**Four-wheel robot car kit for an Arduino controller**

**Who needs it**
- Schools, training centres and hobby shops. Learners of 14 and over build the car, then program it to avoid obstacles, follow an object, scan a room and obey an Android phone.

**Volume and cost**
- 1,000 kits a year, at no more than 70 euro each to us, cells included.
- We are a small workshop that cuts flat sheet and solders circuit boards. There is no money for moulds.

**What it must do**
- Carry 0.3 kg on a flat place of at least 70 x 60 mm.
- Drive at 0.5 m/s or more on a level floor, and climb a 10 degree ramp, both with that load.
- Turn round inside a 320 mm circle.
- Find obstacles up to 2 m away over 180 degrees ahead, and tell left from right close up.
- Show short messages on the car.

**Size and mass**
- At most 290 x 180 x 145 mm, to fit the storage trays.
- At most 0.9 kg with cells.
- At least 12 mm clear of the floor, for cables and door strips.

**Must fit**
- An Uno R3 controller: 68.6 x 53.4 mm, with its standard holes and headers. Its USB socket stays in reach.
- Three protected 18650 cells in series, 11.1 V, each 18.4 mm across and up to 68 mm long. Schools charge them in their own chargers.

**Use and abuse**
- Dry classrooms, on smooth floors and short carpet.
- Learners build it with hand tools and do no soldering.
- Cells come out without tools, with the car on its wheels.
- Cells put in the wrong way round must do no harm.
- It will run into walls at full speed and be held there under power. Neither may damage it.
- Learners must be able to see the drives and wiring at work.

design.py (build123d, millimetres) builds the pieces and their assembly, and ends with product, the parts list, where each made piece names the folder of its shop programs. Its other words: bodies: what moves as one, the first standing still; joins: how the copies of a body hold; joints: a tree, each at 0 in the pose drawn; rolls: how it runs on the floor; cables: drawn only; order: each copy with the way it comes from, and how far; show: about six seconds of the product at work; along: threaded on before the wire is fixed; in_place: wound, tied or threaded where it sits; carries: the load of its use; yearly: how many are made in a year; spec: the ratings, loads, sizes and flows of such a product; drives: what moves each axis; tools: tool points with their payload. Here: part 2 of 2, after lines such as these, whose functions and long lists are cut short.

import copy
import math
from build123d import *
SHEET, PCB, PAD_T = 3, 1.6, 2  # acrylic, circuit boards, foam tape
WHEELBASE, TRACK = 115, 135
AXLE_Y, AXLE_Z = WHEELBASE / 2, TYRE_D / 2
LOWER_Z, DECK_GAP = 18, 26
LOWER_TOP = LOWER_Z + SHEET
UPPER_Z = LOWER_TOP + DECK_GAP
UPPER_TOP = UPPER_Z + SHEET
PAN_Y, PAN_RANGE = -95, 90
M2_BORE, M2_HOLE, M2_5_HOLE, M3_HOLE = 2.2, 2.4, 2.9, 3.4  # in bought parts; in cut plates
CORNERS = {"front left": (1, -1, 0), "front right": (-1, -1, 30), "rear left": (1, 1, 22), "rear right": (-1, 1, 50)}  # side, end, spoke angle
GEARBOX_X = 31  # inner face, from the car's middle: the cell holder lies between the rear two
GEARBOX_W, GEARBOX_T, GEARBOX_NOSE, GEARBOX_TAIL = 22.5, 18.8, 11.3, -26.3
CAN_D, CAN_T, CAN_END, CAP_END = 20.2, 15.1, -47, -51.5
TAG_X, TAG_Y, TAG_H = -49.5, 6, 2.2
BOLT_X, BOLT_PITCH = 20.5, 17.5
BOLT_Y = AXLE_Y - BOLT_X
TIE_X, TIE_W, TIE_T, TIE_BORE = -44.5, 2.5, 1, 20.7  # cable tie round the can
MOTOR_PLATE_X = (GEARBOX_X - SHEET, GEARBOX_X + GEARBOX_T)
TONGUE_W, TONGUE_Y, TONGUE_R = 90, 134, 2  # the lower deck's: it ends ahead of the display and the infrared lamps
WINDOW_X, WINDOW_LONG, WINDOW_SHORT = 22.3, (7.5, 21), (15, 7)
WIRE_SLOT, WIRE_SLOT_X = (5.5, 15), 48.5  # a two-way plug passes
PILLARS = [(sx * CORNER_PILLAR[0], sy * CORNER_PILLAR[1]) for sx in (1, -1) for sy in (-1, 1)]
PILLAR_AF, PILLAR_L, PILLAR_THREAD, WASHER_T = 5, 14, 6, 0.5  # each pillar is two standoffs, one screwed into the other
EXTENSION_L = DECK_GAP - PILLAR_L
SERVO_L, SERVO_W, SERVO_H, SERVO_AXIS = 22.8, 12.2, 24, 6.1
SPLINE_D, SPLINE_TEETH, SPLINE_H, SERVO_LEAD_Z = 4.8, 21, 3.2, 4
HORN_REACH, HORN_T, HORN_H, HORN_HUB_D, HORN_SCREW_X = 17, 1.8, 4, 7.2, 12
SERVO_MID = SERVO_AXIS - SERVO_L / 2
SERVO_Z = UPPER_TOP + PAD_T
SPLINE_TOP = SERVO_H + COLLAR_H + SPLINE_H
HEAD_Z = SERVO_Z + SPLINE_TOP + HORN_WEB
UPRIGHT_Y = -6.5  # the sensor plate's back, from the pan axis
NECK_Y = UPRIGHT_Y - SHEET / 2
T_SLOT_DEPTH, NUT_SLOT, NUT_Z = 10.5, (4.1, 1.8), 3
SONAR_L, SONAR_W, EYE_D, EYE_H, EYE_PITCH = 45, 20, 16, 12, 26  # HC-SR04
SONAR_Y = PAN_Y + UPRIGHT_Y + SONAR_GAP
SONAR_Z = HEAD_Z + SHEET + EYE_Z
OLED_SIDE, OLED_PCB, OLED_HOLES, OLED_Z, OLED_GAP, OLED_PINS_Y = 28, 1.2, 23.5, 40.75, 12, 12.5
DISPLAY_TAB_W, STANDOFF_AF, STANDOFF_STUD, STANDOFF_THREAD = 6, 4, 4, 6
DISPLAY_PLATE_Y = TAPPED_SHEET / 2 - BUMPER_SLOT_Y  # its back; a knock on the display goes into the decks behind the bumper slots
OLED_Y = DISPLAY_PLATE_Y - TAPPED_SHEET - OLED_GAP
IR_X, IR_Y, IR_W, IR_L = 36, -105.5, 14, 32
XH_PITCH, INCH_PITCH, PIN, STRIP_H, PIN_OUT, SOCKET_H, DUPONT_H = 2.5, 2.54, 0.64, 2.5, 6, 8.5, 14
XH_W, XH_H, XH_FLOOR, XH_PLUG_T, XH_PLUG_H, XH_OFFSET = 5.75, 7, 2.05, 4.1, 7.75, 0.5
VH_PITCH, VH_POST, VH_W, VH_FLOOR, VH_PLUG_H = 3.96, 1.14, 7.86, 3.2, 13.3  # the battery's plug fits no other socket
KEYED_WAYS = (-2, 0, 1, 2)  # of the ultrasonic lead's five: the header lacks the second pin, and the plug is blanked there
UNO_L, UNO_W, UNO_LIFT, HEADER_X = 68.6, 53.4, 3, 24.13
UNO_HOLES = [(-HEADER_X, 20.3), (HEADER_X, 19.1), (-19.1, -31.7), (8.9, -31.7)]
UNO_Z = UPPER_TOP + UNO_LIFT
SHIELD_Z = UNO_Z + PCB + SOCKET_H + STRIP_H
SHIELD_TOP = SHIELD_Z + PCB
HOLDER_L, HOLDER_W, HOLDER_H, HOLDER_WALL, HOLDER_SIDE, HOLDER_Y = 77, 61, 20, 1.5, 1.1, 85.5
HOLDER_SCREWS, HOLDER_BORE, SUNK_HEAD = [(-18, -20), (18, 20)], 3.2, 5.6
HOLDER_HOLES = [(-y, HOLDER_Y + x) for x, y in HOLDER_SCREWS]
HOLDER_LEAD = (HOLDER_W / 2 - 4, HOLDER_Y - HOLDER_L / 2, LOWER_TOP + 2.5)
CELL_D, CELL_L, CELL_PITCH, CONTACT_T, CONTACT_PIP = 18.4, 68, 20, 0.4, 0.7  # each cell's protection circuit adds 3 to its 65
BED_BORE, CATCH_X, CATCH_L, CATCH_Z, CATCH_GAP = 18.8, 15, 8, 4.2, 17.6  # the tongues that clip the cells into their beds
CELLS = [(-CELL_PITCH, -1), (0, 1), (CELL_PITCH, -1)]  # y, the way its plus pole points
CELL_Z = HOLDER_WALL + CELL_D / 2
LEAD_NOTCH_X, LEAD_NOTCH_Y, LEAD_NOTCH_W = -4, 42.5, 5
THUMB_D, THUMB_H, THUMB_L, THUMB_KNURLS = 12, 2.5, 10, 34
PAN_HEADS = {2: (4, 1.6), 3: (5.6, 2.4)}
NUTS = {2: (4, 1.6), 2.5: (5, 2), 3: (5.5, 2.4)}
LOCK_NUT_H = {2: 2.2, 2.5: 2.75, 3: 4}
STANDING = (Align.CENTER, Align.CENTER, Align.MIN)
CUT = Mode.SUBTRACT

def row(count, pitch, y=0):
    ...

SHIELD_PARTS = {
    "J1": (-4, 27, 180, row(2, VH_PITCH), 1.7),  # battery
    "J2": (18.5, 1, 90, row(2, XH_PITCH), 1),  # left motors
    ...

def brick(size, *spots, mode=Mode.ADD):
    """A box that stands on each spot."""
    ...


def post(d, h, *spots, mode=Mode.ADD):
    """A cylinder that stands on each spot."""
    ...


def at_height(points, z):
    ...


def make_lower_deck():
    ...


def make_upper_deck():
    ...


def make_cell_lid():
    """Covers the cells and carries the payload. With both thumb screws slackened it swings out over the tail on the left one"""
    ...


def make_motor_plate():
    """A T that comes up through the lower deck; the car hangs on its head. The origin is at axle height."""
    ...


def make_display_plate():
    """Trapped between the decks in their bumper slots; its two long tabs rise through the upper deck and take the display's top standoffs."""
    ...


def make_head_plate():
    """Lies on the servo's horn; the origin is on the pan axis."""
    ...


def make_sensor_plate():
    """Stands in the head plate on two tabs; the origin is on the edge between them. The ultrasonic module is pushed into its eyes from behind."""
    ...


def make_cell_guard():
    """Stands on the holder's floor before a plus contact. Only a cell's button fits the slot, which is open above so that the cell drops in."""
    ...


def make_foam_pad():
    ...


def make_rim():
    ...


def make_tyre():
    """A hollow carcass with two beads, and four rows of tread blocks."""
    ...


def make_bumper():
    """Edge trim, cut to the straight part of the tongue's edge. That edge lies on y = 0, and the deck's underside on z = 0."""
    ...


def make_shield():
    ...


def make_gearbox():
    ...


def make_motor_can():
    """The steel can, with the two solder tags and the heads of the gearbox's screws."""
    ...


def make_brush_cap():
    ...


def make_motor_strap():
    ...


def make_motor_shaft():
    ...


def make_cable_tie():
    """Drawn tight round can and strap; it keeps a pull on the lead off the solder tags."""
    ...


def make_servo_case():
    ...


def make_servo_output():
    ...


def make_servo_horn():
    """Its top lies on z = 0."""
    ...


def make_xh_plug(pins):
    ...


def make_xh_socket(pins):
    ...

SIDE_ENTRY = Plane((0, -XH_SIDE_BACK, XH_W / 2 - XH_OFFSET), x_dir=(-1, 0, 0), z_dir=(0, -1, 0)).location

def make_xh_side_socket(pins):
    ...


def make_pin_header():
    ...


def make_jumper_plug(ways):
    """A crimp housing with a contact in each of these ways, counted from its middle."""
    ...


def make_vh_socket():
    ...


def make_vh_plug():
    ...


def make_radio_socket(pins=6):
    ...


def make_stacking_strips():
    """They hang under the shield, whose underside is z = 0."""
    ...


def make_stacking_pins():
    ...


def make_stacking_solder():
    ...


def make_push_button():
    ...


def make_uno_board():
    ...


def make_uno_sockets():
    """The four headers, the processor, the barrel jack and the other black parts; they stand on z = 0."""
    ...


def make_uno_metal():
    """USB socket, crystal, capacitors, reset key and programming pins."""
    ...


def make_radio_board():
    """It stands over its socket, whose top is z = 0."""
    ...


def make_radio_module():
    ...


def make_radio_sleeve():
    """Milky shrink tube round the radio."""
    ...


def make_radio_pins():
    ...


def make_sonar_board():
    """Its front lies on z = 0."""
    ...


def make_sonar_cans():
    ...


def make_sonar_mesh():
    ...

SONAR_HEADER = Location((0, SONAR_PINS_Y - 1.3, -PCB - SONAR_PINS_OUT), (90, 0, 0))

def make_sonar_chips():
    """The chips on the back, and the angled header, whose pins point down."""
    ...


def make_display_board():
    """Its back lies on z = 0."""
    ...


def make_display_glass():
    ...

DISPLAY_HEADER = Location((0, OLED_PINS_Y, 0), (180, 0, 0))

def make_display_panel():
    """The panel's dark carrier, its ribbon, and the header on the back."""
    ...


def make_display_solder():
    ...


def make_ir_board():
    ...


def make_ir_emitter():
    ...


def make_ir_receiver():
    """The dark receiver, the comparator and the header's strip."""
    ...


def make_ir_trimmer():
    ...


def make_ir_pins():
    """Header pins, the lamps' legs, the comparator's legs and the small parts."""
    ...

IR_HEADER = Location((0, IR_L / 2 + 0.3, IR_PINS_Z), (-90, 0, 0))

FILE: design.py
# ======== Bought: cells and holder

def make_holder_tray():
    inside, stem, barb = HOLDER_L - 2 * HOLDER_WALL, (CELL_PITCH - BED_BORE) / 2, (CELL_PITCH - CATCH_GAP) / 2
    tongue = [(stem, 0), (barb, CELL_Z), (barb, CELL_Z + CATCH_Z), (stem, CELL_Z + CATCH_Z + 1.5)]
    with BuildPart() as tray:
        brick((HOLDER_L, HOLDER_W, HOLDER_H), (0, 0, 0))
        fillet(tray.edges().filter_by(Axis.Z), 1)
        brick((inside, HOLDER_W - 2 * HOLDER_SIDE, HOLDER_H), (0, 0, HOLDER_WALL), mode=CUT)
        brick((inside, 2 * stem, 3), *[(0, y, HOLDER_WALL) for y, _ in row(2, CELL_PITCH)])
        brick((2 * CATCH_X + CATCH_L + 2, HOLDER_W, HOLDER_H), (0, 0, HOLDER_H / 4), mode=CUT)  # room for fingers, and for the tongues to bend
        with BuildSketch(Plane.YZ.offset(CATCH_X), Plane.YZ.offset(-CATCH_X)):
            with Locations(*row(4, CELL_PITCH)):
                Polygon(*tongue, *[(-y, z) for y, z in reversed(tongue)], align=None)
            Rectangle(HOLDER_W, 2 * HOLDER_H, mode=Mode.INTERSECT)
            with Locations(*[(y, HOLDER_WALL + BED_BORE / 2) for y, _ in CELLS]):
                Circle(BED_BORE / 2, mode=CUT)
        extrude(amount=CATCH_L / 2, both=True)
        with Locations(*at_height(HOLDER_SCREWS, HOLDER_WALL)):
            CounterSinkHole(HOLDER_BORE / 2, SUNK_HEAD / 2, counter_sink_angle=90)
    return tray.part


def make_holder_contacts():
    """The links that put the cells in series lie in the tray's walls"""
    end = HOLDER_L / 2 - HOLDER_WALL - CONTACT_T
    fitted = 2 * end - CONTACT_PIP - CELL_L + 0.2  # the springs are 9.5 long when free, and drawn a little into the cell that they press
    coil = Helix(pitch=fitted / 3, height=fitted, radius=5.5, cone_angle=-35)
    with BuildPart() as spring:
        with BuildSketch(Plane(coil @ 0, z_dir=coil % 0)):
            Circle(0.35)
        sweep(path=coil, is_frenet=True)
    with BuildPart() as contacts:
        brick((CONTACT_T, 14, 13), *[(side * (end + CONTACT_T / 2), y, CELL_Z - 6.5) for y, _ in CELLS for side in (1, -1)])
        post(6, CONTACT_PIP, *[Location((way * end, y, CELL_Z), (0, -90 * way, 0)) for y, way in CELLS])
        with Locations(*[Location((-way * end, y, CELL_Z), (0, 90 * way, 0)) for y, way in CELLS]):
            add(spring.part)
    return contacts.part


def make_cell():
    with BuildPart() as cell:
        post(CELL_D, CELL_L - 1.2, (0, 0, 0))
        chamfer(cell.edges().filter_by(GeomType.CIRCLE), 0.4)
        post(6.6, CELL_L, (0, 0, 0))
    return cell.part


# ======== Bought: fasteners

def cross_recess(d, floor):
    for size in ((0.9 * d, 0.22 * d, d), (0.22 * d, 0.9 * d, d)):
        brick(size, (0, 0, floor), mode=CUT)


def make_pan_screw(d, length):
    head, high = PAN_HEADS[d]
    with BuildPart() as screw:
        post(head, high, (0, 0, 0))
        fillet(screw.edges().sort_by(Axis.Z)[-1], high / 2)
        cross_recess(d, 0.4 * high)
        post(d, length, (0, 0, -length))
    return screw.part


def make_sunk_screw(d, length):
    """The origin is on top of its head."""
    high = (SUNK_HEAD - d) / 2
    with BuildPart() as screw:
        post(d, length, (0, 0, -length))
        with Locations((0, 0, -high)):
            Cone(d / 2, SUNK_HEAD / 2, high, align=STANDING)
        cross_recess(d, -0.8 * high)
    return screw.part


def make_button_screw(d, length):
    head, high = 1.9 * d, 0.55 * d
    with BuildPart() as screw:
        with BuildSketch(Plane.XZ):
            with BuildLine():
                Polyline((0.42 * d, high), (0, high), (0, -length), (d / 2, -length), (d / 2, 0), (head / 2, 0), (head / 2, 0.25))
                RadiusArc((0.42 * d, high), (head / 2, 0.25), 1.2 * d)
            make_face()
        revolve(axis=Axis.Z)
        with BuildSketch(Plane.XY.offset(high)):
            RegularPolygon(d / 3, 6, major_radius=False)
        extrude(amount=-0.35 * d, mode=CUT)
    return screw.part


def make_thumb_screw():
    with BuildPart() as screw:
        post(THUMB_D, THUMB_H, (0, 0, 0))
        chamfer(screw.edges().filter_by(GeomType.CIRCLE), 0.3)
        with PolarLocations(THUMB_D / 2, THUMB_KNURLS):
            Box(0.6, 0.6, THUMB_H, rotation=(0, 0, 45), align=STANDING, mode=CUT)
        post(3, THUMB_L, (0, 0, -THUMB_L))
    return screw.part


def make_cap_screw(d, length):
    with BuildPart() as screw:
        post(1.8 * d, d, (0, 0, 0))
        post(d, length, (0, 0, -length))
        with BuildSketch(Plane.XY.offset(d)):
            RegularPolygon(0.4 * d, 6, major_radius=False)
        extrude(amount=-0.55 * d, mode=CUT)
    return screw.part


def hexagon_bar(across, length):
    with BuildPart() as bar:
        post(1.18 * across, length, (0, 0, 0))
        chamfer(bar.edges().filter_by(GeomType.CIRCLE), 0.08 * across)
        with BuildSketch():
            RegularPolygon(across / 2, 6, major_radius=False)
        extrude(amount=length, mode=Mode.INTERSECT)
    return bar.part


def make_nut(d):
    with BuildPart() as nut:
        add(hexagon_bar(*NUTS[d]))
        post(d, NUTS[d][1], (0, 0, 0), mode=CUT)
    return nut.part


def make_lock_nut(d):
    across, high = NUTS[d]
    with BuildPart() as nut:
        add(hexagon_bar(across, high))
        with Locations((0, 0, high)):  # collar with the nylon ring
            Cone(0.47 * across, 0.4 * across, LOCK_NUT_H[d] - high, align=STANDING)
        post(d, LOCK_NUT_H[d], (0, 0, 0), mode=CUT)
    return nut.part


def make_pillar():
    with BuildPart() as pillar:
        add(hexagon_bar(PILLAR_AF, PILLAR_L))
        post(3, PILLAR_L, (0, 0, 0), mode=CUT)
    return pillar.part


def make_standoff(d, across, length, stud, depth):
    """Male below, female above."""
    with BuildPart() as standoff:
        add(hexagon_bar(across, length))
        post(d, stud, (0, 0, -stud))
        post(d, depth, (0, 0, length - depth), mode=CUT)
    return standoff.part


def make_ring(outer, bore, length):
    """A washer or a round spacer."""
    with BuildPart() as ring:
        post(outer, length, (0, 0, 0))
        post(bore, length, (0, 0, 0), mode=CUT)
    return ring.part


# ======== Places

FLIP = Rot(180, 0, 0)


def facing_front(x, y, z):
    return Plane((x, y, z), x_dir=(1, 0, 0), z_dir=(0, -1, 0)).location


def facing_out(side, x, y, z):
    return Plane((side * x, y, z), x_dir=(0, 1, 0), z_dir=(side, 0, 0)).location


def on_axle(x):
    """One place for each wheel, x from the car's middle, turned as its spokes stand."""
    return [Plane((side * x, end * AXLE_Y, AXLE_Z), x_dir=Vector(0, 0, 1).rotate(Axis.X, -spoke), z_dir=(side, 0, 0)).location for side, end, spoke in CORNERS.values()]


def on_bolts(x):
    return [facing_out(side, x, end * BOLT_Y, AXLE_Z + dz) for side, end, _ in CORNERS.values() for dz, _ in row(2, BOLT_PITCH)]


def on_shield(ref):
    x, y, angle = SHIELD_PARTS[ref][:3]
    return Location((x, y, SHIELD_TOP), angle)


MOTORS = [Plane((side * GEARBOX_X, end * AXLE_Y, AXLE_Z), x_dir=(0, end, 0), z_dir=(side, 0, 0)).location for side, end, _ in CORNERS.values()]
SERVO = Pos(0, PAN_Y, SERVO_Z)
HEAD = Pos(0, PAN_Y, HEAD_Z)
SONAR = facing_front(0, SONAR_Y, SONAR_Z)
DISPLAY = facing_front(0, OLED_Y, OLED_Z)
INFRARED = [Pos(side * IR_X, IR_Y, UPPER_TOP + PAD_T) for side in (1, -1)]
HOLDER = Location((0, HOLDER_Y, LOWER_TOP), 90)
RADIO = on_shield("J9") * Pos(0, 0, SOCKET_H)
LID_SCREWS = [(x, y) for x, y in PILLARS if y > 0]
PILLAR_SCREWS = [Pos(x, y, LOWER_Z) * FLIP for x, y in PILLARS] + [Pos(x, y, UPPER_TOP) for x, y in PILLARS if y < 0]
DISPLAY_SCREWS = [DISPLAY * spot for spot in GridLocations(OLED_HOLES, OLED_HOLES, 2, 2).locations]
PLUG = {ref: on_shield(ref) * Pos(0, 0, XH_FLOOR) for ref in ("J2", "J3", "J6", "J7")}
PLUG |= {ref: on_shield(ref) * SIDE_ENTRY * Pos(0, 0, XH_FLOOR) for ref in ("J4", "J5")}
PLUG |= {"J1": on_shield("J1") * Pos(0, 0, VH_FLOOR), "J8": on_shield("J8") * Pos(0, 0, STRIP_H), "sonar": SONAR * SONAR_HEADER,
         "display": DISPLAY * DISPLAY_HEADER * Pos(0, 0, STRIP_H), "left": INFRARED[0] * IR_HEADER, "right": INFRARED[1] * IR_HEADER}

if __name__ == "__main__":
    motor_plate, pad, rim, tyre = make_motor_plate(), make_foam_pad(), make_rim(), make_tyre()
    gearbox, can, brush_cap, strap, shaft = make_gearbox(), make_motor_can(), make_brush_cap(), make_motor_strap(), make_motor_shaft()
    pillar, washer, cell = make_pillar(), make_ring(7, 3.2, WASHER_T), make_cell()
    m3_nut, m3x8, m2x6, m2x8 = make_lock_nut(3), make_pan_screw(3, 8), make_pan_screw(2, 6), make_pan_screw(2, 8)
    plug_2, plug_3, plug_4 = (make_xh_plug(pins) for pins in (2, 3, 4))
    assembly = Compound(children=[
        Pos(0, 0, LOWER_Z) * make_lower_deck(),  # Lower deck-1
        Pos(0, 0, UPPER_Z) * make_upper_deck(),  # Upper deck-1
        *[facing_out(1, side * (x + SHEET / 2) - SHEET / 2, end * BOLT_Y, AXLE_Z) * motor_plate for side, end, _ in CORNERS.values() for x in MOTOR_PLATE_X],  # Motor plate
        *[place * gearbox for place in MOTORS],  # Gearbox
        *[place * can for place in MOTORS],  # Motor can
        *[place * brush_cap for place in MOTORS],  # Brush cap
        *[place * strap for place in MOTORS],  # Motor strap
        *[place * shaft for place in on_axle(GEARBOX_X)],  # Motor shaft
        *[place * make_button_screw(3, 30) for place in on_bolts(MOTOR_PLATE_X[1] + SHEET)],  # Motor screw
        *[place * FLIP * m3_nut for place in on_bolts(MOTOR_PLATE_X[0])],  # Motor nut
        *[place * make_cable_tie() for place in MOTORS[2:]],  # Cable tie
        *[place * rim for place in on_axle(TRACK / 2)],  # Rim
        *[place * tyre for place in on_axle(TRACK / 2)],  # Tyre
        Pos(0, -TONGUE_Y, LOWER_Z) * make_bumper(),  # Bumper-1
        *[Pos(x, y, LOWER_TOP) * pillar for x, y in PILLARS],  # Pillar
        *[Location((x, y, LOWER_TOP + PILLAR_L), 30) * make_standoff(3, PILLAR_AF, EXTENSION_L, PILLAR_THREAD, PILLAR_THREAD) for x, y in PILLARS],  # Pillar extension
        *[place * washer for place in PILLAR_SCREWS],  # Spring washer
        *[place * Pos(0, 0, WASHER_T) * m3x8 for place in PILLAR_SCREWS],  # Pillar screw
        facing_front(0, DISPLAY_PLATE_Y, LOWER_TOP) * make_display_plate(),  # Display plate-1
        DISPLAY * make_display_board(),  # Display board-1
        DISPLAY * make_display_panel(),  # Display panel-1
        DISPLAY * make_display_glass(),  # Display glass-1
        DISPLAY * make_display_solder(),  # Display solder-1
        *[place * Pos(0, 0, -OLED_GAP) * make_standoff(2, STANDOFF_AF, OLED_GAP, STANDOFF_STUD, STANDOFF_THREAD) for place in DISPLAY_SCREWS],  # Display spacer
        *[place * Pos(0, 0, OLED_PCB) * m2x6 for place in DISPLAY_SCREWS],  # Display screw
        Pos(SERVO_MID, PAN_Y, UPPER_TOP) * pad,  # Foam pad-1
        *[place * Pos(0, 0, -PAD_T) * Rot(0, 0, 90) * pad for place in INFRARED],  # Foam pad
        *[place * make_ir_board() for place in INFRARED],  # Infrared board
        *[place * make_ir_emitter() for place in INFRARED],  # Infrared emitter
        *[place * make_ir_receiver() for place in INFRARED],  # Infrared receiver
        *[place * make_ir_trimmer() for place in INFRARED],  # Infrared trimmer
        *[place * make_ir_pins() for place in INFRARED],  # Infrared pins
        SERVO * make_servo_case(),  # Servo case-1
        SERVO * make_servo_output(),  # Servo output-1
        HEAD * make_servo_horn(),  # Servo horn-1
        HEAD * m2x6,  # Horn screw-1
        HEAD * make_head_plate(),  # Head plate-1
        *[HEAD * Pos(x, y, SHEET) * m2x8 for x, y in row(2, 2 * HORN_SCREW_X)],  # Head plate screw
        *[HEAD * Pos(x, y, -HORN_T) * FLIP * make_lock_nut(2) for x, y in row(2, 2 * HORN_SCREW_X)],  # Head plate nut
        facing_front(0, PAN_Y + UPRIGHT_Y, HEAD_Z + SHEET) * make_sensor_plate(),  # Sensor plate-1
        HEAD * Pos(0, NECK_Y, 0) * FLIP * make_ring(5, M2_BORE, WASHER_T),  # Head washer-1
        HEAD * Pos(0, NECK_Y, -WASHER_T) * FLIP * make_pan_screw(2, 12),  # Neck screw-1
        HEAD * Pos(0, NECK_Y, SHEET + NUT_Z) * Rot(0, 0, 90) * make_nut(2),  # Neck nut-1
        SONAR * make_sonar_board(),  # Ultrasonic board-1
        SONAR * make_sonar_cans(),  # Ultrasonic cans-1
        SONAR * make_sonar_mesh(),  # Ultrasonic mesh-1
        SONAR * make_sonar_chips(),  # Ultrasonic chips-1
        Pos(0, 0, UNO_Z) * make_uno_board(),  # Controller board-1
        Pos(0, 0, UNO_Z + PCB) * make_uno_sockets(),  # Controller sockets-1
        Pos(0, 0, UNO_Z + PCB) * make_uno_metal(),  # Controller USB socket-1
        *[Pos(x, y, UPPER_TOP) * make_ring(5, 2.7, UNO_LIFT) for x, y in UNO_HOLES],  # Controller spacer
        *[Pos(x, y, UNO_Z + PCB) * make_cap_screw(2.5, 12) for x, y in UNO_HOLES],  # Controller screw
        *[Pos(x, y, UPPER_Z) * FLIP * make_lock_nut(2.5) for x, y in UNO_HOLES],  # Controller nut
        Pos(0, 0, SHIELD_Z) * make_shield(),  # Shield-1
        Pos(0, 0, SHIELD_Z) * make_stacking_strips(),  # Stacking strips-1
        Pos(0, 0, SHIELD_Z) * make_stacking_pins(),  # Stacking pins-1
        Pos(0, 0, SHIELD_Z) * make_stacking_solder(),  # Stacking solder-1
        on_shield("SW2") * make_push_button(),  # Push button-1
        on_shield("J1") * make_vh_socket(),  # Battery socket-1
        *[on_shield(ref) * make_xh_socket(2) for ref in ("J2", "J3")],  # Two-way socket
        *[on_shield(ref) * make_xh_side_socket(3) for ref in ("J4", "J5")],  # Side socket
        on_shield("J6") * make_xh_socket(4),  # Four-way socket-1
        on_shield("J7") * make_xh_socket(3),  # Three-way socket-1
        on_shield("J8") * make_pin_header(),  # Pin header-1
        on_shield("J9") * make_radio_socket(),  # Radio socket-1
        RADIO * make_radio_board(),  # Radio board-1
        RADIO * make_radio_module(),  # Radio module-1
        RADIO * make_radio_sleeve(),  # Radio sleeve-1
        RADIO * make_radio_pins(),  # Radio pins-1
        PLUG["J1"] * make_vh_plug(),  # Battery plug-1
        *[PLUG[ref] * plug_2 for ref in ("J2", "J3")],  # Two-way plug
        *[PLUG[ref] * plug_3 for ref in ("J4", "J5", "left", "right")],  # Infrared plug
        *[PLUG[ref] * plug_4 for ref in ("J6", "display")],  # Display plug
        PLUG["J7"] * plug_3,  # Servo plug-1
        PLUG["J8"] * make_jumper_plug(KEYED_WAYS),  # Keyed plug-1
        PLUG["sonar"] * make_jumper_plug([way for way, _ in row(4, 1)]),  # Ultrasonic plug-1
        HOLDER * make_holder_tray(),  # Holder tray-1
        HOLDER * make_holder_contacts(),  # Holder contacts-1
        *[HOLDER * Plane((way * (HOLDER_L / 2 - HOLDER_WALL - CONTACT_T), y, HOLDER_WALL), x_dir=(0, -way, 0), z_dir=(-way, 0, 0)).location * make_cell_guard() for y, way in CELLS],  # Cell guard
        *[HOLDER * Location((way * (HOLDER_L / 2 - HOLDER_WALL - CONTACT_T - CONTACT_PIP - CELL_L), y, CELL_Z), (0, 90 * way, 0)) * cell for y, way in CELLS],  # Cell
        *[Pos(x, y, LOWER_TOP + HOLDER_WALL) * make_sunk_screw(3, 8) for x, y in HOLDER_HOLES],  # Holder screw
        *[Pos(x, y, LOWER_Z) * FLIP * make_nut(3) for x, y in HOLDER_HOLES],  # Holder nut
        Pos(0, 0, UPPER_TOP) * make_cell_lid(),  # Cell lid-1
        *[Pos(x, y, UPPER_TOP + SHEET) * make_thumb_screw() for x, y in LID_SCREWS],  # Thumb screw
    ])


# ======== Leads

def in_plug(name, height=XH_PLUG_H, pitch=XH_PITCH, body="frame", leaving=True, order=1, ways=None):
    """The station where a lead's wires enter a plug: body, middle, direction, the step from way to way, and each wire's way if they don't lie in a row."""
    plane = Plane(PLUG[name])
    return body, plane.origin + plane.z_dir * (height - 0.8), plane.z_dir * (1 if leaving else -1), plane.x_dir * pitch * order, ways


def via(point, direction, step, body="frame"):
    return body, Vector(point), Vector(direction), Vector(step), None


def lead(colours, d, *stations):
    """Wires that run side by side through the stations."""
    return [{"d": d, "finish": f"{colour} plastic",
             "through": [[body, list(middle + step * (ways[k] if ways else offset)), list(direction.normalized())] for body, middle, direction, step, ways in stations]}
            for k, (colour, (offset, _)) in enumerate(zip(colours, row(len(colours), 1)))]


def motor_wires(side, socket):
    """A pair from the shield turns back under the tie to the rear motor's tags. Two links go on to the front motor; they cross, as the motors lie end to end.
    Both sides' leads are alike: orange runs from the plug's first way to the rear motor's upper tag."""
    x, y, one = side * (GEARBOX_X + (GEARBOX_T + CAN_T + TAG_H) / 2 + 0.5), AXLE_Y + TAG_X, (0, 0, 0)
    tie_x, tie_y = side * (GEARBOX_X + (GEARBOX_T + CAN_T) / 2 + 0.7), AXLE_Y + TIE_X + TIE_W / 2
    wires = []
    for colour, up, lean in ((ORANGE, 1, 30), (BLACK, -1, 5)):
        held = Vector(tie_x, tie_y, AXLE_Z + up * (TAG_Y - 0.5))
        bend = Vector(side * 5, 0, 0).rotate(Axis.Y, -side * lean)  # from the tie to the middle of the turn
        wires += lead([colour], 1.3, in_plug(socket, ways=[-up / 2]),
                      via((side * 30, 1 - side * 0.7 * up, 86 + 0.7 * up), (side, 0, 0), one), via((side * (47 + up), 0, 72), (side * 0.3, 0, -1), one),
                      via((side * (WIRE_SLOT_X + 0.5), 0.8 * up, UPPER_Z + 1), (0, 0.15, -1), one), via(held + 2 * bend, (0, 1, 0), one),
                      via(held + bend + Vector(0, bend.length, 0), -bend, one), via(held, (0, -1, 0), one), via((tie_x, y + 1.1, held.Z), (0, -1, 0), one))
        wires += lead([colour], 1.3, via((x, 1 - y, AXLE_Z - up * TAG_Y), (0, 1, 0), one), via((x + side * (2.2 + 0.7 * up), 0, AXLE_Z), (0, 0.7, up), one),
                      via((x, y - 1, AXLE_Z + up * TAG_Y), (0, 1, 0), one))
    return wires


def infrared_lead(side, socket, module):
    """Its slack hangs in the deck's window."""
    step, x = (1.25, 0, 0), side * WINDOW_X
    return lead([IVORY] * 3, 1.2, in_plug(socket, order=-1), via((side * 18, -45.5, 62), (side * 0.25, -0.35, -1), step), via((x, -50.5, UPPER_Z + 1), (0, -0.15, -1), step),
                via((x, -57, 41.5), (0, -1, 0), step), via((x, -63.5, UPPER_Z + 1), (0, -0.15, 1), step), via((side * 28, -70, 56.5), (side * 0.8, -0.9, 0.45), step),
                in_plug(module, leaving=False))


def battery_wire(side, colour):
    """One of the holder's own two leads: up through the notch, behind the controller, to the shield's rear edge."""
    x, y, z = HOLDER_LEAD
    riser, one = LEAD_NOTCH_X + 0.8 * side, (0, 0, 0)
    return lead([colour], 1.4, via((side * x, y, z), FRONT, one), via((side * (x - 4.5), LEAD_NOTCH_Y, z + 0.5), (-side, 0, 0.15), one),
                via((riser, LEAD_NOTCH_Y, UPPER_Z - 4), UP, one), via((riser, LEAD_NOTCH_Y, UPPER_TOP + 12), UP, one), via((riser + 0.6 * side, 33, 89), FRONT, one),
                in_plug("J1", VH_PLUG_H, VH_PITCH, leaving=False, ways=[-side / 2]))


UP, DOWN, FRONT, REAR, LEFT = [0, 0, 1], [0, 0, -1], [0, -1, 0], [0, 1, 0], [1, 0, 0]
ORANGE, AMBER, RED, BROWN, BLACK, IVORY = "#e2702a", "#dc8c2c", "#c4321f", "#6b3a26", "#242424", "#ece6d6"

# Rails
#   VM      three protected cells, 11.1 V (12.6 full), through the 10 A plug J1, the 2.6 A resettable fuse F1 and two 5 A transistors:
#           Q2 blocks cells that are put in the wrong way round, and switch SW1 turns Q1 on and off; off stops every drive.
#           0.7 A on the level, 1.5 A at the drives' rated torque, 2.8 A for seconds with all five stalled
#   VMOTOR  from VM through the 5 A step-down converter U3, for motors and servo: 6 V at any state of charge and whatever the program asks;
#           the servo takes 0.15 A while the head sweeps and 0.8 A stalled; 4.4 A with all five drives stalled
#   VIN     from VM through the 8 V regulator U2 (0.9 W) and D2 to the controller, whose regulator gives +5V, 0.2 A (0.5 W): sensors, display, radio
# Drives
#   U1 and U4 are MOSFET bridges of 3 A and 0.18 ohms, with their own clamp diodes, current and thermal cut-outs; each feeds two motors of 6 ohms side by side.
#   Full duty gives 200 rpm, 0.68 m/s. With the payload a wheel needs 0.011 N m for 1 m/s2 and 0.016 on 10 degrees (0.65 A a side);
#   a turn on the spot takes 0.042 (1.2 A), and a stalled side 1.8 A (0.6 W in its bridge).
# Outputs and inputs, with the controller's pins; the three-way sockets all run plus, ground, signal; D3 and D6 together drive the car ahead
#   left motors   U1, D3 D5, plug J2     right motors  U4, D6 D11, plug J3
#   servo         D9, plug J7            ultrasonic    D10 D12, plug J8            display       A4 A5, plug J6
#   infrared      A1 A0, plugs J4 J5     radio         D0 D1, socket J9            button D2, buzzer D13, light sensors A2 A3: on the shield
CABLES = [
    *motor_wires(1, "J2"), *motor_wires(-1, "J3"),
    *infrared_lead(1, "J4", "left"), *infrared_lead(-1, "J5", "right"),
    *lead([ORANGE, RED, BROWN], 1.1,  # servo
          via((SERVO_AXIS, PAN_Y, SERVO_Z + SERVO_LEAD_Z), (1, 0, -0.2), (0, -1.1, 0)), via((17, -87, 53), (0.3, 1, 0), (1.1, -0.3, 0)),
          via((11, -63, 56), (-0.8, 0.6, 0.2), (0.7, 0.9, 0)), via((-6, -60, 66), (-0.5, 0.3, 1), (-0.5, 1, -0.3)), via((-13, -46, 80), (-0.2, 1, 0.6), (-1.1, 0, 0)),
          via((-16, -26, 85.5), (0, 1, 0), (-1.2, 0, 0)), in_plug("J7", leaving=False, ways=(1, -1, 0))),
    *lead([ORANGE, BLACK, RED, BROWN], 1.2,  # display
          in_plug("display"), via((-0.5, -113, 53.5), (-0.1, 1, 0), (1.7, 0, 0)), via((-10, -106, 54), (-1, 0.1, 0.05), (0.1, 1.25, 0)), via((-23, -96, 57), (0, 1, 0.25), (1.25, 0, 0)),
          via((-14, -78, 64), (0.8, 0.8, 0.5), (0.9, -0.9, 0)), via((2, -60, 76), (0.45, 1, 0.55), (1.2, -0.5, 0)), via((13.5, -28, 86.5), (0.2, 1, 0), (1.4, 0, 0)),
          in_plug("J6", leaving=False)),
    *lead([RED, AMBER, ORANGE, BROWN], 1.2,  # ultrasonic module: a knee behind the neck and a free arch, slack for the whole sweep
          in_plug("sonar", DUPONT_H, INCH_PITCH, "head"), via((0, -87.5, 90.8), REAR, (1.8, 0, 0), "head"), via((0, -79, 97), (0, 0.7, 1), (1.3, 0, 0), "head"),
          via((6, -45, 119), (0.3, 1, 0.4), (1.2, -0.3, 0)), via((12, -22, 128), (0.15, 1, 0), (1.2, 0, 0)),
          via((14, -3.5, 114), (0, 0.8, -1), (1.2, 0, 0)), via((13.5, 9, 99), (-0.15, 0.45, -1), (1.3, 0, 0)), in_plug("J8", DUPONT_H, INCH_PITCH, leaving=False, ways=KEYED_WAYS)),
    *battery_wire(1, RED), *battery_wire(-1, BLACK),
]


# ======== Product

def copies(name, *numbers):
    return [f"{name}-{k}" for k in numbers]


def first(name, count):
    return copies(name, *range(1, count + 1))


def unit(names, k=1):
    return [f"{name}-{k}" for name in names]


def put(what, way, travel):
    return {"put": what, "from": way, "travel": travel}


def bought(name, material, finish, grams, **more):
    return {"bought": name, "material": material, "finish": finish, "grams": grams, **more}


def tapped(d, pitch, start, end):
    return {"male": False, "d": d, "pitch": pitch, "from": start, "to": end}


def stud(d, pitch, length, start=0):
    return {"male": True, "d": d, "pitch": pitch, "from": [0, 0, -start], "to": [0, 0, -length]}


def acrylic(folder):
    return {"folder": folder, "material": "acrylic", "finish": "clear"}


TT = "TT gear motor 1:48, 3-6 V, 200 rpm, 0.08 N m, 1 A stalled, flatted shaft on one side"
SG90 = "SG90 hobby servo, 4.8-6 V, 0.15 N m, 180 deg"
UNO = "Arduino Uno R3 controller board, 7-12 V"
HC_SR04 = "HC-SR04 ultrasonic distance module, 5 V 15 mA"
OLED = "0.96 inch OLED display module, I2C, 5 V 20 mA"
IR = "infrared obstacle sensor module, LM393, 5 V 20 mA"
HC_05 = "HC-05 Bluetooth module, 5 V 30 mA"
WHEEL = "wheel 65 x 26 for TT gear motors, five-spoke rim with its tyre on"
HOLDER_UNIT = "battery holder 3 x 18650, 77 x 61 x 20, leads, 11.1 V"
PILLAR_SEMS = "screw and washer assembly ISO 10644, pan head M3 x 8 with captive spring washer"
NECK_SEMS = "screw and washer assembly ISO 10644, pan head M2 x 12 with captive spring washer"
STACKING = "pin header set for an Uno R3 shield, 2.54 mm, 6 + 8 + 8 + 10 pins"
BOARD_BLUE, NYLON = "#1d5486 plastic", "#f0ede2 plastic"

MOTOR_UNIT = ("Gearbox", "Motor can", "Brush cap", "Motor strap", "Motor shaft")
IR_UNIT = ("Infrared board", "Infrared emitter", "Infrared receiver", "Infrared trimmer", "Infrared pins")
SONAR_UNIT = ("Ultrasonic board", "Ultrasonic cans", "Ultrasonic mesh", "Ultrasonic chips")
SOCKETS = ["Battery socket-1", *first("Two-way socket", 2), *first("Side socket", 2), "Four-way socket-1", "Three-way socket-1", "Pin header-1", "Radio socket-1", "Push button-1"]
WHEELS = {f"{corner} wheel": k for k, corner in enumerate(CORNERS, 1)}

product = {
    "name": "Four-wheel Arduino robot car kit",
    "yearly": 1000,
    "pieces": {
        "Lower deck": acrylic("lower_deck"),
        "Upper deck": acrylic("upper_deck"),
        "Cell lid": acrylic("cell_lid"),
        "Cell guard": acrylic("cell_guard"),
        "Motor plate": acrylic("motor_plate"),
        "Display plate": acrylic("display_plate"),
        "Head plate": acrylic("head_plate"),
        "Sensor plate": acrylic("sensor_plate"),
        "Foam pad": {"folder": "foam_pad", "material": "foam", "finish": "white foam"},  # acrylic foam tape, adhesive on both faces
        "Shield": {"folder": "shield", "material": "FR4", "finish": BOARD_BLUE},
        "Rim": bought(WHEEL, "ABS", "#e8c010 plastic", 11),
        "Tyre": bought(WHEEL, "rubber NR", "black rubber", 18),
        "Bumper": bought("self-adhesive U edge trim for 3 mm sheet, 7 x 9 mm, soft rubber 40 Shore A, cut to 86 mm", "rubber NR", "black rubber", 4.5),
        "Gearbox": bought(TT, "ABS", "#e9e3cf plastic", 11),
        "Motor can": bought(TT, "zinc steel", "zinc steel", 15.5),
        "Brush cap": bought(TT, "PA6", "black plastic", 1.5),
        "Motor strap": bought(TT, "PC", "clear", 0.4, flexible=True),
        "Motor shaft": bought(TT, "nylon", "white plastic", 1),
        "Servo case": bought(SG90, "PC", "#2450c8 plastic", 8.3),
        "Servo output": bought(SG90, "POM", "white plastic", 0.3, threads=[tapped(2, 0.4, [0, 0, SPLINE_TOP], [0, 0, SPLINE_TOP - 6])]),
        "Servo horn": bought("servo horn, two arms with 2.2 mm holes, 21-tooth spline", "POM", NYLON, 0.4),
        "Controller board": bought(UNO, "FR4", "#17405e plastic", 11),
        "Controller sockets": bought(UNO, "PBT", "black plastic", 9),
        "Controller USB socket": bought(UNO, "steel", "nickel", 5),
        "Ultrasonic board": bought(HC_SR04, "FR4", BOARD_BLUE, 2.8),
        "Ultrasonic cans": bought(HC_SR04, "aluminium", "aluminium", 4.6),
        "Ultrasonic mesh": bought(HC_SR04, "PA6", "black plastic", 0.1),
        "Ultrasonic chips": bought(HC_SR04, "PBT", "black plastic", 1),
        "Display board": bought(OLED, "FR4", BOARD_BLUE, 1.8),
        "Display panel": bought(OLED, "glass", "black plastic", 1.7),
        "Display glass": bought(OLED, "glass", "#2d5590 plastic", 0.3),
        "Display solder": bought(OLED, "tin", "tin", 0.05),
        "Infrared board": bought(IR, "FR4", "#356a9c plastic", 1.4),
        "Infrared emitter": bought(IR, "epoxy", "clear", 0.25),
        "Infrared receiver": bought(IR, "epoxy", "black plastic", 0.45),
        "Infrared trimmer": bought(IR, "PBT", "#1a58cc plastic", 0.45),
        "Infrared pins": bought(IR, "brass", "tin", 0.25),
        "Radio board": bought(HC_05, "FR4", "#3a6aa6 plastic", 1.9),
        "Radio module": bought(HC_05, "FR4", "#1f6a3c plastic", 1),
        "Radio sleeve": bought(HC_05, "PVC", "#52709f plastic", 0.2),
        "Radio pins": bought(HC_05, "brass", "black plastic", 0.5),
        "Holder tray": bought(HOLDER_UNIT, "PP", "black plastic", 19.6),
        "Holder contacts": bought(HOLDER_UNIT, "spring steel, nickel plated", "nickel", 2, flexible=True),
        # Each cell cuts itself off when it runs flat, or when its contacts are bridged.
        "Cell": bought("lithium-ion cell 18650, 3.7 V 2200 mAh, button top, with its own protection circuit (5 A) and PTC thermistor", "steel", "#3f7fb8 plastic", 46),
        "Stacking strips": bought(STACKING, "PBT", "black plastic", 0.7),
        "Stacking pins": bought(STACKING, "brass", "tin", 1.3),
        "Stacking solder": bought("lead-free solder wire SAC305, 0.8 mm", "tin", "tin", 0.25),
        "Push button": bought("tact switch 12 x 12 with round cap, 50 mA", "PA6", "black plastic", 1.3),
        "Battery socket": bought("JST VH socket B2P-VH, 10 A", "PA6", NYLON, 0.7),
        "Two-way socket": bought("JST XH socket B2B-XH-A, 3 A", "PA6", NYLON, 0.3),
        "Three-way socket": bought("JST XH socket B3B-XH-A, 3 A", "PA6", NYLON, 0.4),
        "Four-way socket": bought("JST XH socket B4B-XH-A, 3 A", "PA6", NYLON, 0.5),
        "Side socket": bought("JST XH socket S3B-XH-A, 3 A", "PA6", NYLON, 0.5),
        "Pin header": bought("pin header 1x5 without its second pin, 2.54 mm pitch", "PBT", "black plastic", 0.25),
        "Radio socket": bought("pin socket 1x6, 2.54 mm pitch", "PBT", "black plastic", 0.5),
        "Battery plug": bought("JST VH plug VHR-2N with crimp contacts, 10 A", "PA6", NYLON, 0.9),
        "Two-way plug": bought("JST XH plug XHP-2 with crimp contacts, 3 A", "PA6", NYLON, 0.25),
        "Servo plug": bought("JST XH plug XHP-3 with crimp contacts, 3 A", "PA6", NYLON, 0.35),
        "Infrared plug": bought("JST XH plug XHP-3, red, with crimp contacts, 3 A", "PA6", "#dc3a32 plastic", 0.35),
        "Display plug": bought("JST XH plug XHP-4 with crimp contacts, 3 A", "PA6", NYLON, 0.45),
        "Ultrasonic plug": bought("crimp plug 1x4, 2.54 mm pitch", "PBT", "black plastic", 0.6),
        "Keyed plug": bought("crimp plug 1x5 with a keying peg, 2.54 mm pitch", "PBT", "black plastic", 0.7),
        "Pillar": bought(f"hexagon standoff M3 x {PILLAR_L}, female-female, {PILLAR_AF} across flats, brass", "brass", "brass", 1.9, threads=[tapped(3, 0.5, [0, 0, 0], [0, 0, PILLAR_L])]),
        "Pillar extension": bought(f"male-female hexagon standoff M3 x {EXTENSION_L} + {PILLAR_THREAD}, {PILLAR_AF} across flats, brass", "brass", "brass", 2.2,
                                   threads=[stud(3, 0.5, PILLAR_THREAD), tapped(3, 0.5, [0, 0, EXTENSION_L], [0, 0, EXTENSION_L - PILLAR_THREAD])]),
        "Controller spacer": bought("round spacer M2.5 x 3, bore 2.7, outside 5, nylon", "PA6", NYLON, 0.05),
        "Display spacer": bought(f"male-female hexagon standoff M2 x {OLED_GAP} + {STANDOFF_STUD}, {STANDOFF_AF} across flats, nylon", "PA6", NYLON, 0.2,
                                 threads=[stud(2, 0.4, STANDOFF_STUD), tapped(2, 0.4, [0, 0, OLED_GAP], [0, 0, OLED_GAP - STANDOFF_THREAD])]),
        "Holder screw": bought("countersunk screw ISO 7046 M3 x 8, nylon", "PA6", NYLON, 0.08, threads=[stud(3, 0.5, 8, start=1.3)]),  # no metal lies under a cell
        "Thumb screw": bought("knurled thumb screw M3 x 10, low, head 12 x 2.5", "stainless steel 303", "stainless steel", 2.6, threads=[stud(3, 0.5, THUMB_L)]),
        "Cable tie": bought("cable tie 100 x 2.5, nylon", "PA6", NYLON, 0.2, flexible=True),
        # Screws and nuts with the finish "brass" are yellow zinc-plated steel
        "Motor screw": {"bought": "ISO7380 M3x30", "finish": "brass"},
        "Motor nut": {"bought": "ISO10511 M3"},
        "Pillar screw": bought(PILLAR_SEMS, "steel", "brass", 0.8, threads=[stud(3, 0.5, 8)]),
        "Spring washer": bought(PILLAR_SEMS, "spring steel", "brass", 0.1),
        "Holder nut": {"bought": "ISO4032 M3"},
        "Controller screw": {"bought": "ISO4762 M2.5x12"},
        "Controller nut": {"bought": "ISO10511 M2.5"},
        "Display screw": {"bought": "ISO7045 M2x6"},
        "Neck screw": bought(NECK_SEMS, "steel", "brass", 0.4, threads=[stud(2, 0.4, 12)]),
        "Neck nut": {"bought": "ISO4032 M2", "finish": "brass"},
        "Head washer": bought(NECK_SEMS, "spring steel", "brass", 0.05),
        "Horn screw": {"bought": "ISO7045 M2x6"},
        "Head plate screw": {"bought": "ISO7045 M2x8"},
        "Head plate nut": {"bought": "ISO10511 M2"},
    },
    "bodies": {
        "frame": ["Lower deck-1"],
        **{wheel: unit(("Motor shaft", "Rim", "Tyre"), k) for wheel, k in WHEELS.items()},
        "head": [*unit(("Servo output", "Servo horn", "Horn screw", "Head plate", "Sensor plate", "Neck screw", "Neck nut", *SONAR_UNIT)),
                 *first("Head plate screw", 2), *first("Head plate nut", 2), "Head washer-1", "Ultrasonic plug-1"],
    },
    "joins": [
        *[[f"Rim-{k}", f"Motor shaft-{k}", "press"] for k in WHEELS.values()],
        ["Ultrasonic cans-1", "Sensor plate-1", "press"],  # it pulls out by hand, which frees the horn's screw
        # The servo's pad bears three times its stall torque; a knock of about 5 N on the head peels it off.
        *[[pad, "Upper deck-1", "glue"] for pad in first("Foam pad", 3)],
        *[[part, pad, "glue"] for part, pad in zip(("Servo case-1", *first("Infrared board", 2)), first("Foam pad", 3))],
        *[[part, "Shield-1", "solder"] for part in (*SOCKETS, "Stacking pins-1", "Stacking solder-1")],
        *[[cell, "Holder tray-1", "snap"] for cell in first("Cell", 3)],
        *[[guard, "Holder contacts-1", "glue"] for guard in first("Cell guard", 3)],
        ["Bumper-1", "Lower deck-1", "glue"],
        ["Controller USB socket-1", "Controller board-1", "solder"],
        *[[f"Cable tie-{k}", f"Motor strap-{k + 2}", "tie"] for k in (1, 2)],
        # Plugs and pins hold by their spring contacts, and come out by hand
        ["Stacking pins-1", "Controller sockets-1", "press"],
        ["Radio pins-1", "Radio socket-1", "press"],
        *[[plug, socket, "press"] for plug, socket in zip(
            ("Battery plug-1", *first("Two-way plug", 2), *first("Infrared plug", 4), *first("Display plug", 2), "Servo plug-1", "Keyed plug-1", "Ultrasonic plug-1"),
            ("Battery socket-1", *first("Two-way socket", 2), *first("Side socket", 2), *first("Infrared pins", 2), "Four-way socket-1", "Display panel-1", "Three-way socket-1",
             "Pin header-1", "Ultrasonic chips-1"))],
    ],
    "joints": [
        *[{"name": f"{corner} wheel", "type": "hinge", "on": "frame", "moves": f"{corner} wheel", "at": [side * TRACK / 2, end * AXLE_Y, AXLE_Z], "axis": LEFT}
          for corner, (side, end, _) in CORNERS.items()],
        {"name": "head pan", "type": "hinge", "on": "frame", "moves": "head", "at": [0, PAN_Y, HEAD_Z], "axis": UP, "range": [-PAN_RANGE, PAN_RANGE]},
    ],
    "drives": [
        *[{"joint": wheel, "by": unit(("Gearbox", "Motor shaft"), k), "rated": 0.02, "peak": 0.08, "speed": 1200} for wheel, k in WHEELS.items()],
        {"joint": "head pan", "by": ["Servo case-1", "Servo output-1"], "rated": 0.05, "peak": 0.15, "speed": 500},
    ],

    "tools": [{"on": "Cell lid-1", "at": [0, AXLE_Y, UPPER_TOP + SHEET], "payload_kg": 0.3},
              {"on": "Ultrasonic cans-1", "at": [0, SONAR_Y - EYE_H, SONAR_Z], "payload_kg": 0}],
    "rolls": {"along": FRONT, "wheels": [[wheel, f"Tyre-{k}"] for wheel, k in WHEELS.items()]},
    "carries": [{"on": ["Cell lid-1"], "newtons": 3}],
    "cables": CABLES,
    "order": [
        {"put": ["Lower deck-1"]},
        # One hand holds the inner plate up in its slot; the other brings motor, outer plate and screws in from the side.
        *[step for k, (side, _, _) in enumerate(CORNERS.values(), 1) for step in (
            {"group": f"motor {k}", "steps": [{"put": unit(MOTOR_UNIT, k)}, put([f"Motor plate-{2 * k}"], [side, 0, 0], 10),
                                              put(copies("Motor screw", 2 * k - 1, 2 * k), [side, 0, 0], 35)]},
            put([f"Motor plate-{2 * k - 1}"], DOWN, 35),
            put([f"@motor {k}"], [side, 0, 0], 60),
            put(copies("Motor nut", 2 * k - 1, 2 * k), [-side, 0, 0], 10))],
        {"put": first("Cable tie", 2), "in_place": "tied"},
        {"group": "cell holder", "steps": [
            {"put": unit(("Holder tray", "Holder contacts"))},
            put(copies("Cell guard", 1, 3), REAR, 10),
            put(["Cell guard-2"], FRONT, 10)]},
        put(["@cell holder"], UP, 30),
        put(first("Holder screw", 2), UP, 25),
        put(first("Holder nut", 2), DOWN, 10),
        *[step for k in range(1, 5) for step in (put([f"Pillar-{k}"], UP, 10), put(unit(("Pillar screw", "Spring washer"), k), DOWN, 15))],
        put(first("Pillar extension", 4), UP, 10),
        put(["Display plate-1"], UP, 10),
        {"group": "top deck", "steps": [
            {"put": ["Upper deck-1"]},
            put(first("Controller spacer", 4), UP, 10),
            put(unit(("Controller board", "Controller sockets", "Controller USB socket")), UP, 15),
            put(first("Controller screw", 4), UP, 25),
            put(first("Controller nut", 4), DOWN, 10)]},
        put(["@top deck"], UP, 20),
        *[put(unit(("Pillar screw", "Spring washer"), k), UP, 15) for k in (5, 6)],
        put(first("Display spacer", 4), FRONT, 10),
        put(unit(("Display board", "Display panel", "Display glass", "Display solder")), FRONT, 15),
        put(first("Display screw", 4), FRONT, 20),
        put(["Display plug-2"], REAR, 8),
        put(first("Foam pad", 3), UP, 10),
        *[put(unit(IR_UNIT, k), UP, 15) for k in (1, 2)],
        put(copies("Infrared plug", 3, 4), REAR, 10),
        {"group": "shield", "steps": [
            {"put": ["Shield-1"]},
            put(SOCKETS, UP, 10),
            put(["Stacking strips-1", "Stacking pins-1"], DOWN, 10),
            put(["Stacking solder-1"], UP, 5)]},
        put(["@shield"], UP, 15),
        put(unit(("Radio board", "Radio module", "Radio sleeve", "Radio pins")), UP, 20),
        {"group": "head", "steps": [
            {"put": ["Sensor plate-1"]},
            put(["Neck nut-1"], FRONT, 8),
            put(["Head plate-1"], DOWN, 10),
            put(["Neck screw-1", "Head washer-1"], DOWN, 15),
            put(["Servo horn-1"], DOWN, 10),
            put(first("Head plate screw", 2), UP, 10),
            put(first("Head plate nut", 2), DOWN, 10)]},
        {"group": "ultrasonic module", "steps": [{"put": unit(SONAR_UNIT)}, put(["Ultrasonic plug-1"], DOWN, 10)]},
        # The head is finished and plugged on the bench, so that no driver or plug pushes on the servo's pad.
        {"group": "servo and head", "steps": [
            {"put": ["Servo case-1", "Servo output-1"]},
            put(["@head"], UP, 15),
            put(["Horn screw-1"], UP, 12),
            put(["@ultrasonic module"], REAR, 15)]},
        put(["@servo and head"], UP, 15),
        *[put(unit(("Rim", "Tyre"), k), [side, 0, 0], 30) for k, (side, _, _) in enumerate(CORNERS.values(), 1)],
        put(["Bumper-1"], FRONT, 10),
        put(["Battery plug-1", *first("Two-way plug", 2), "Display plug-1", "Servo plug-1", "Keyed plug-1"], UP, 15),
        put(first("Infrared plug", 2), FRONT, 10),
        put(first("Cell", 3), UP, 35),
        put(["Cell lid-1"], UP, 10),
        put(first("Thumb screw", 2), UP, 15),
    ],
    "show": [
        {"move": {"roll": 250}, "seconds": 1.8},
        {"move": {"head pan": PAN_RANGE}, "seconds": 0.7},
        {"move": {"head pan": -PAN_RANGE}, "seconds": 1.2},
        {"move": {"head pan": 0}, "seconds": 0.7},
        {"move": {"roll": 0}, "seconds": 1.8},
    ],
    "spec": {"size": [161, 265, 130], "grams": 770, "volts": 11.1},
}
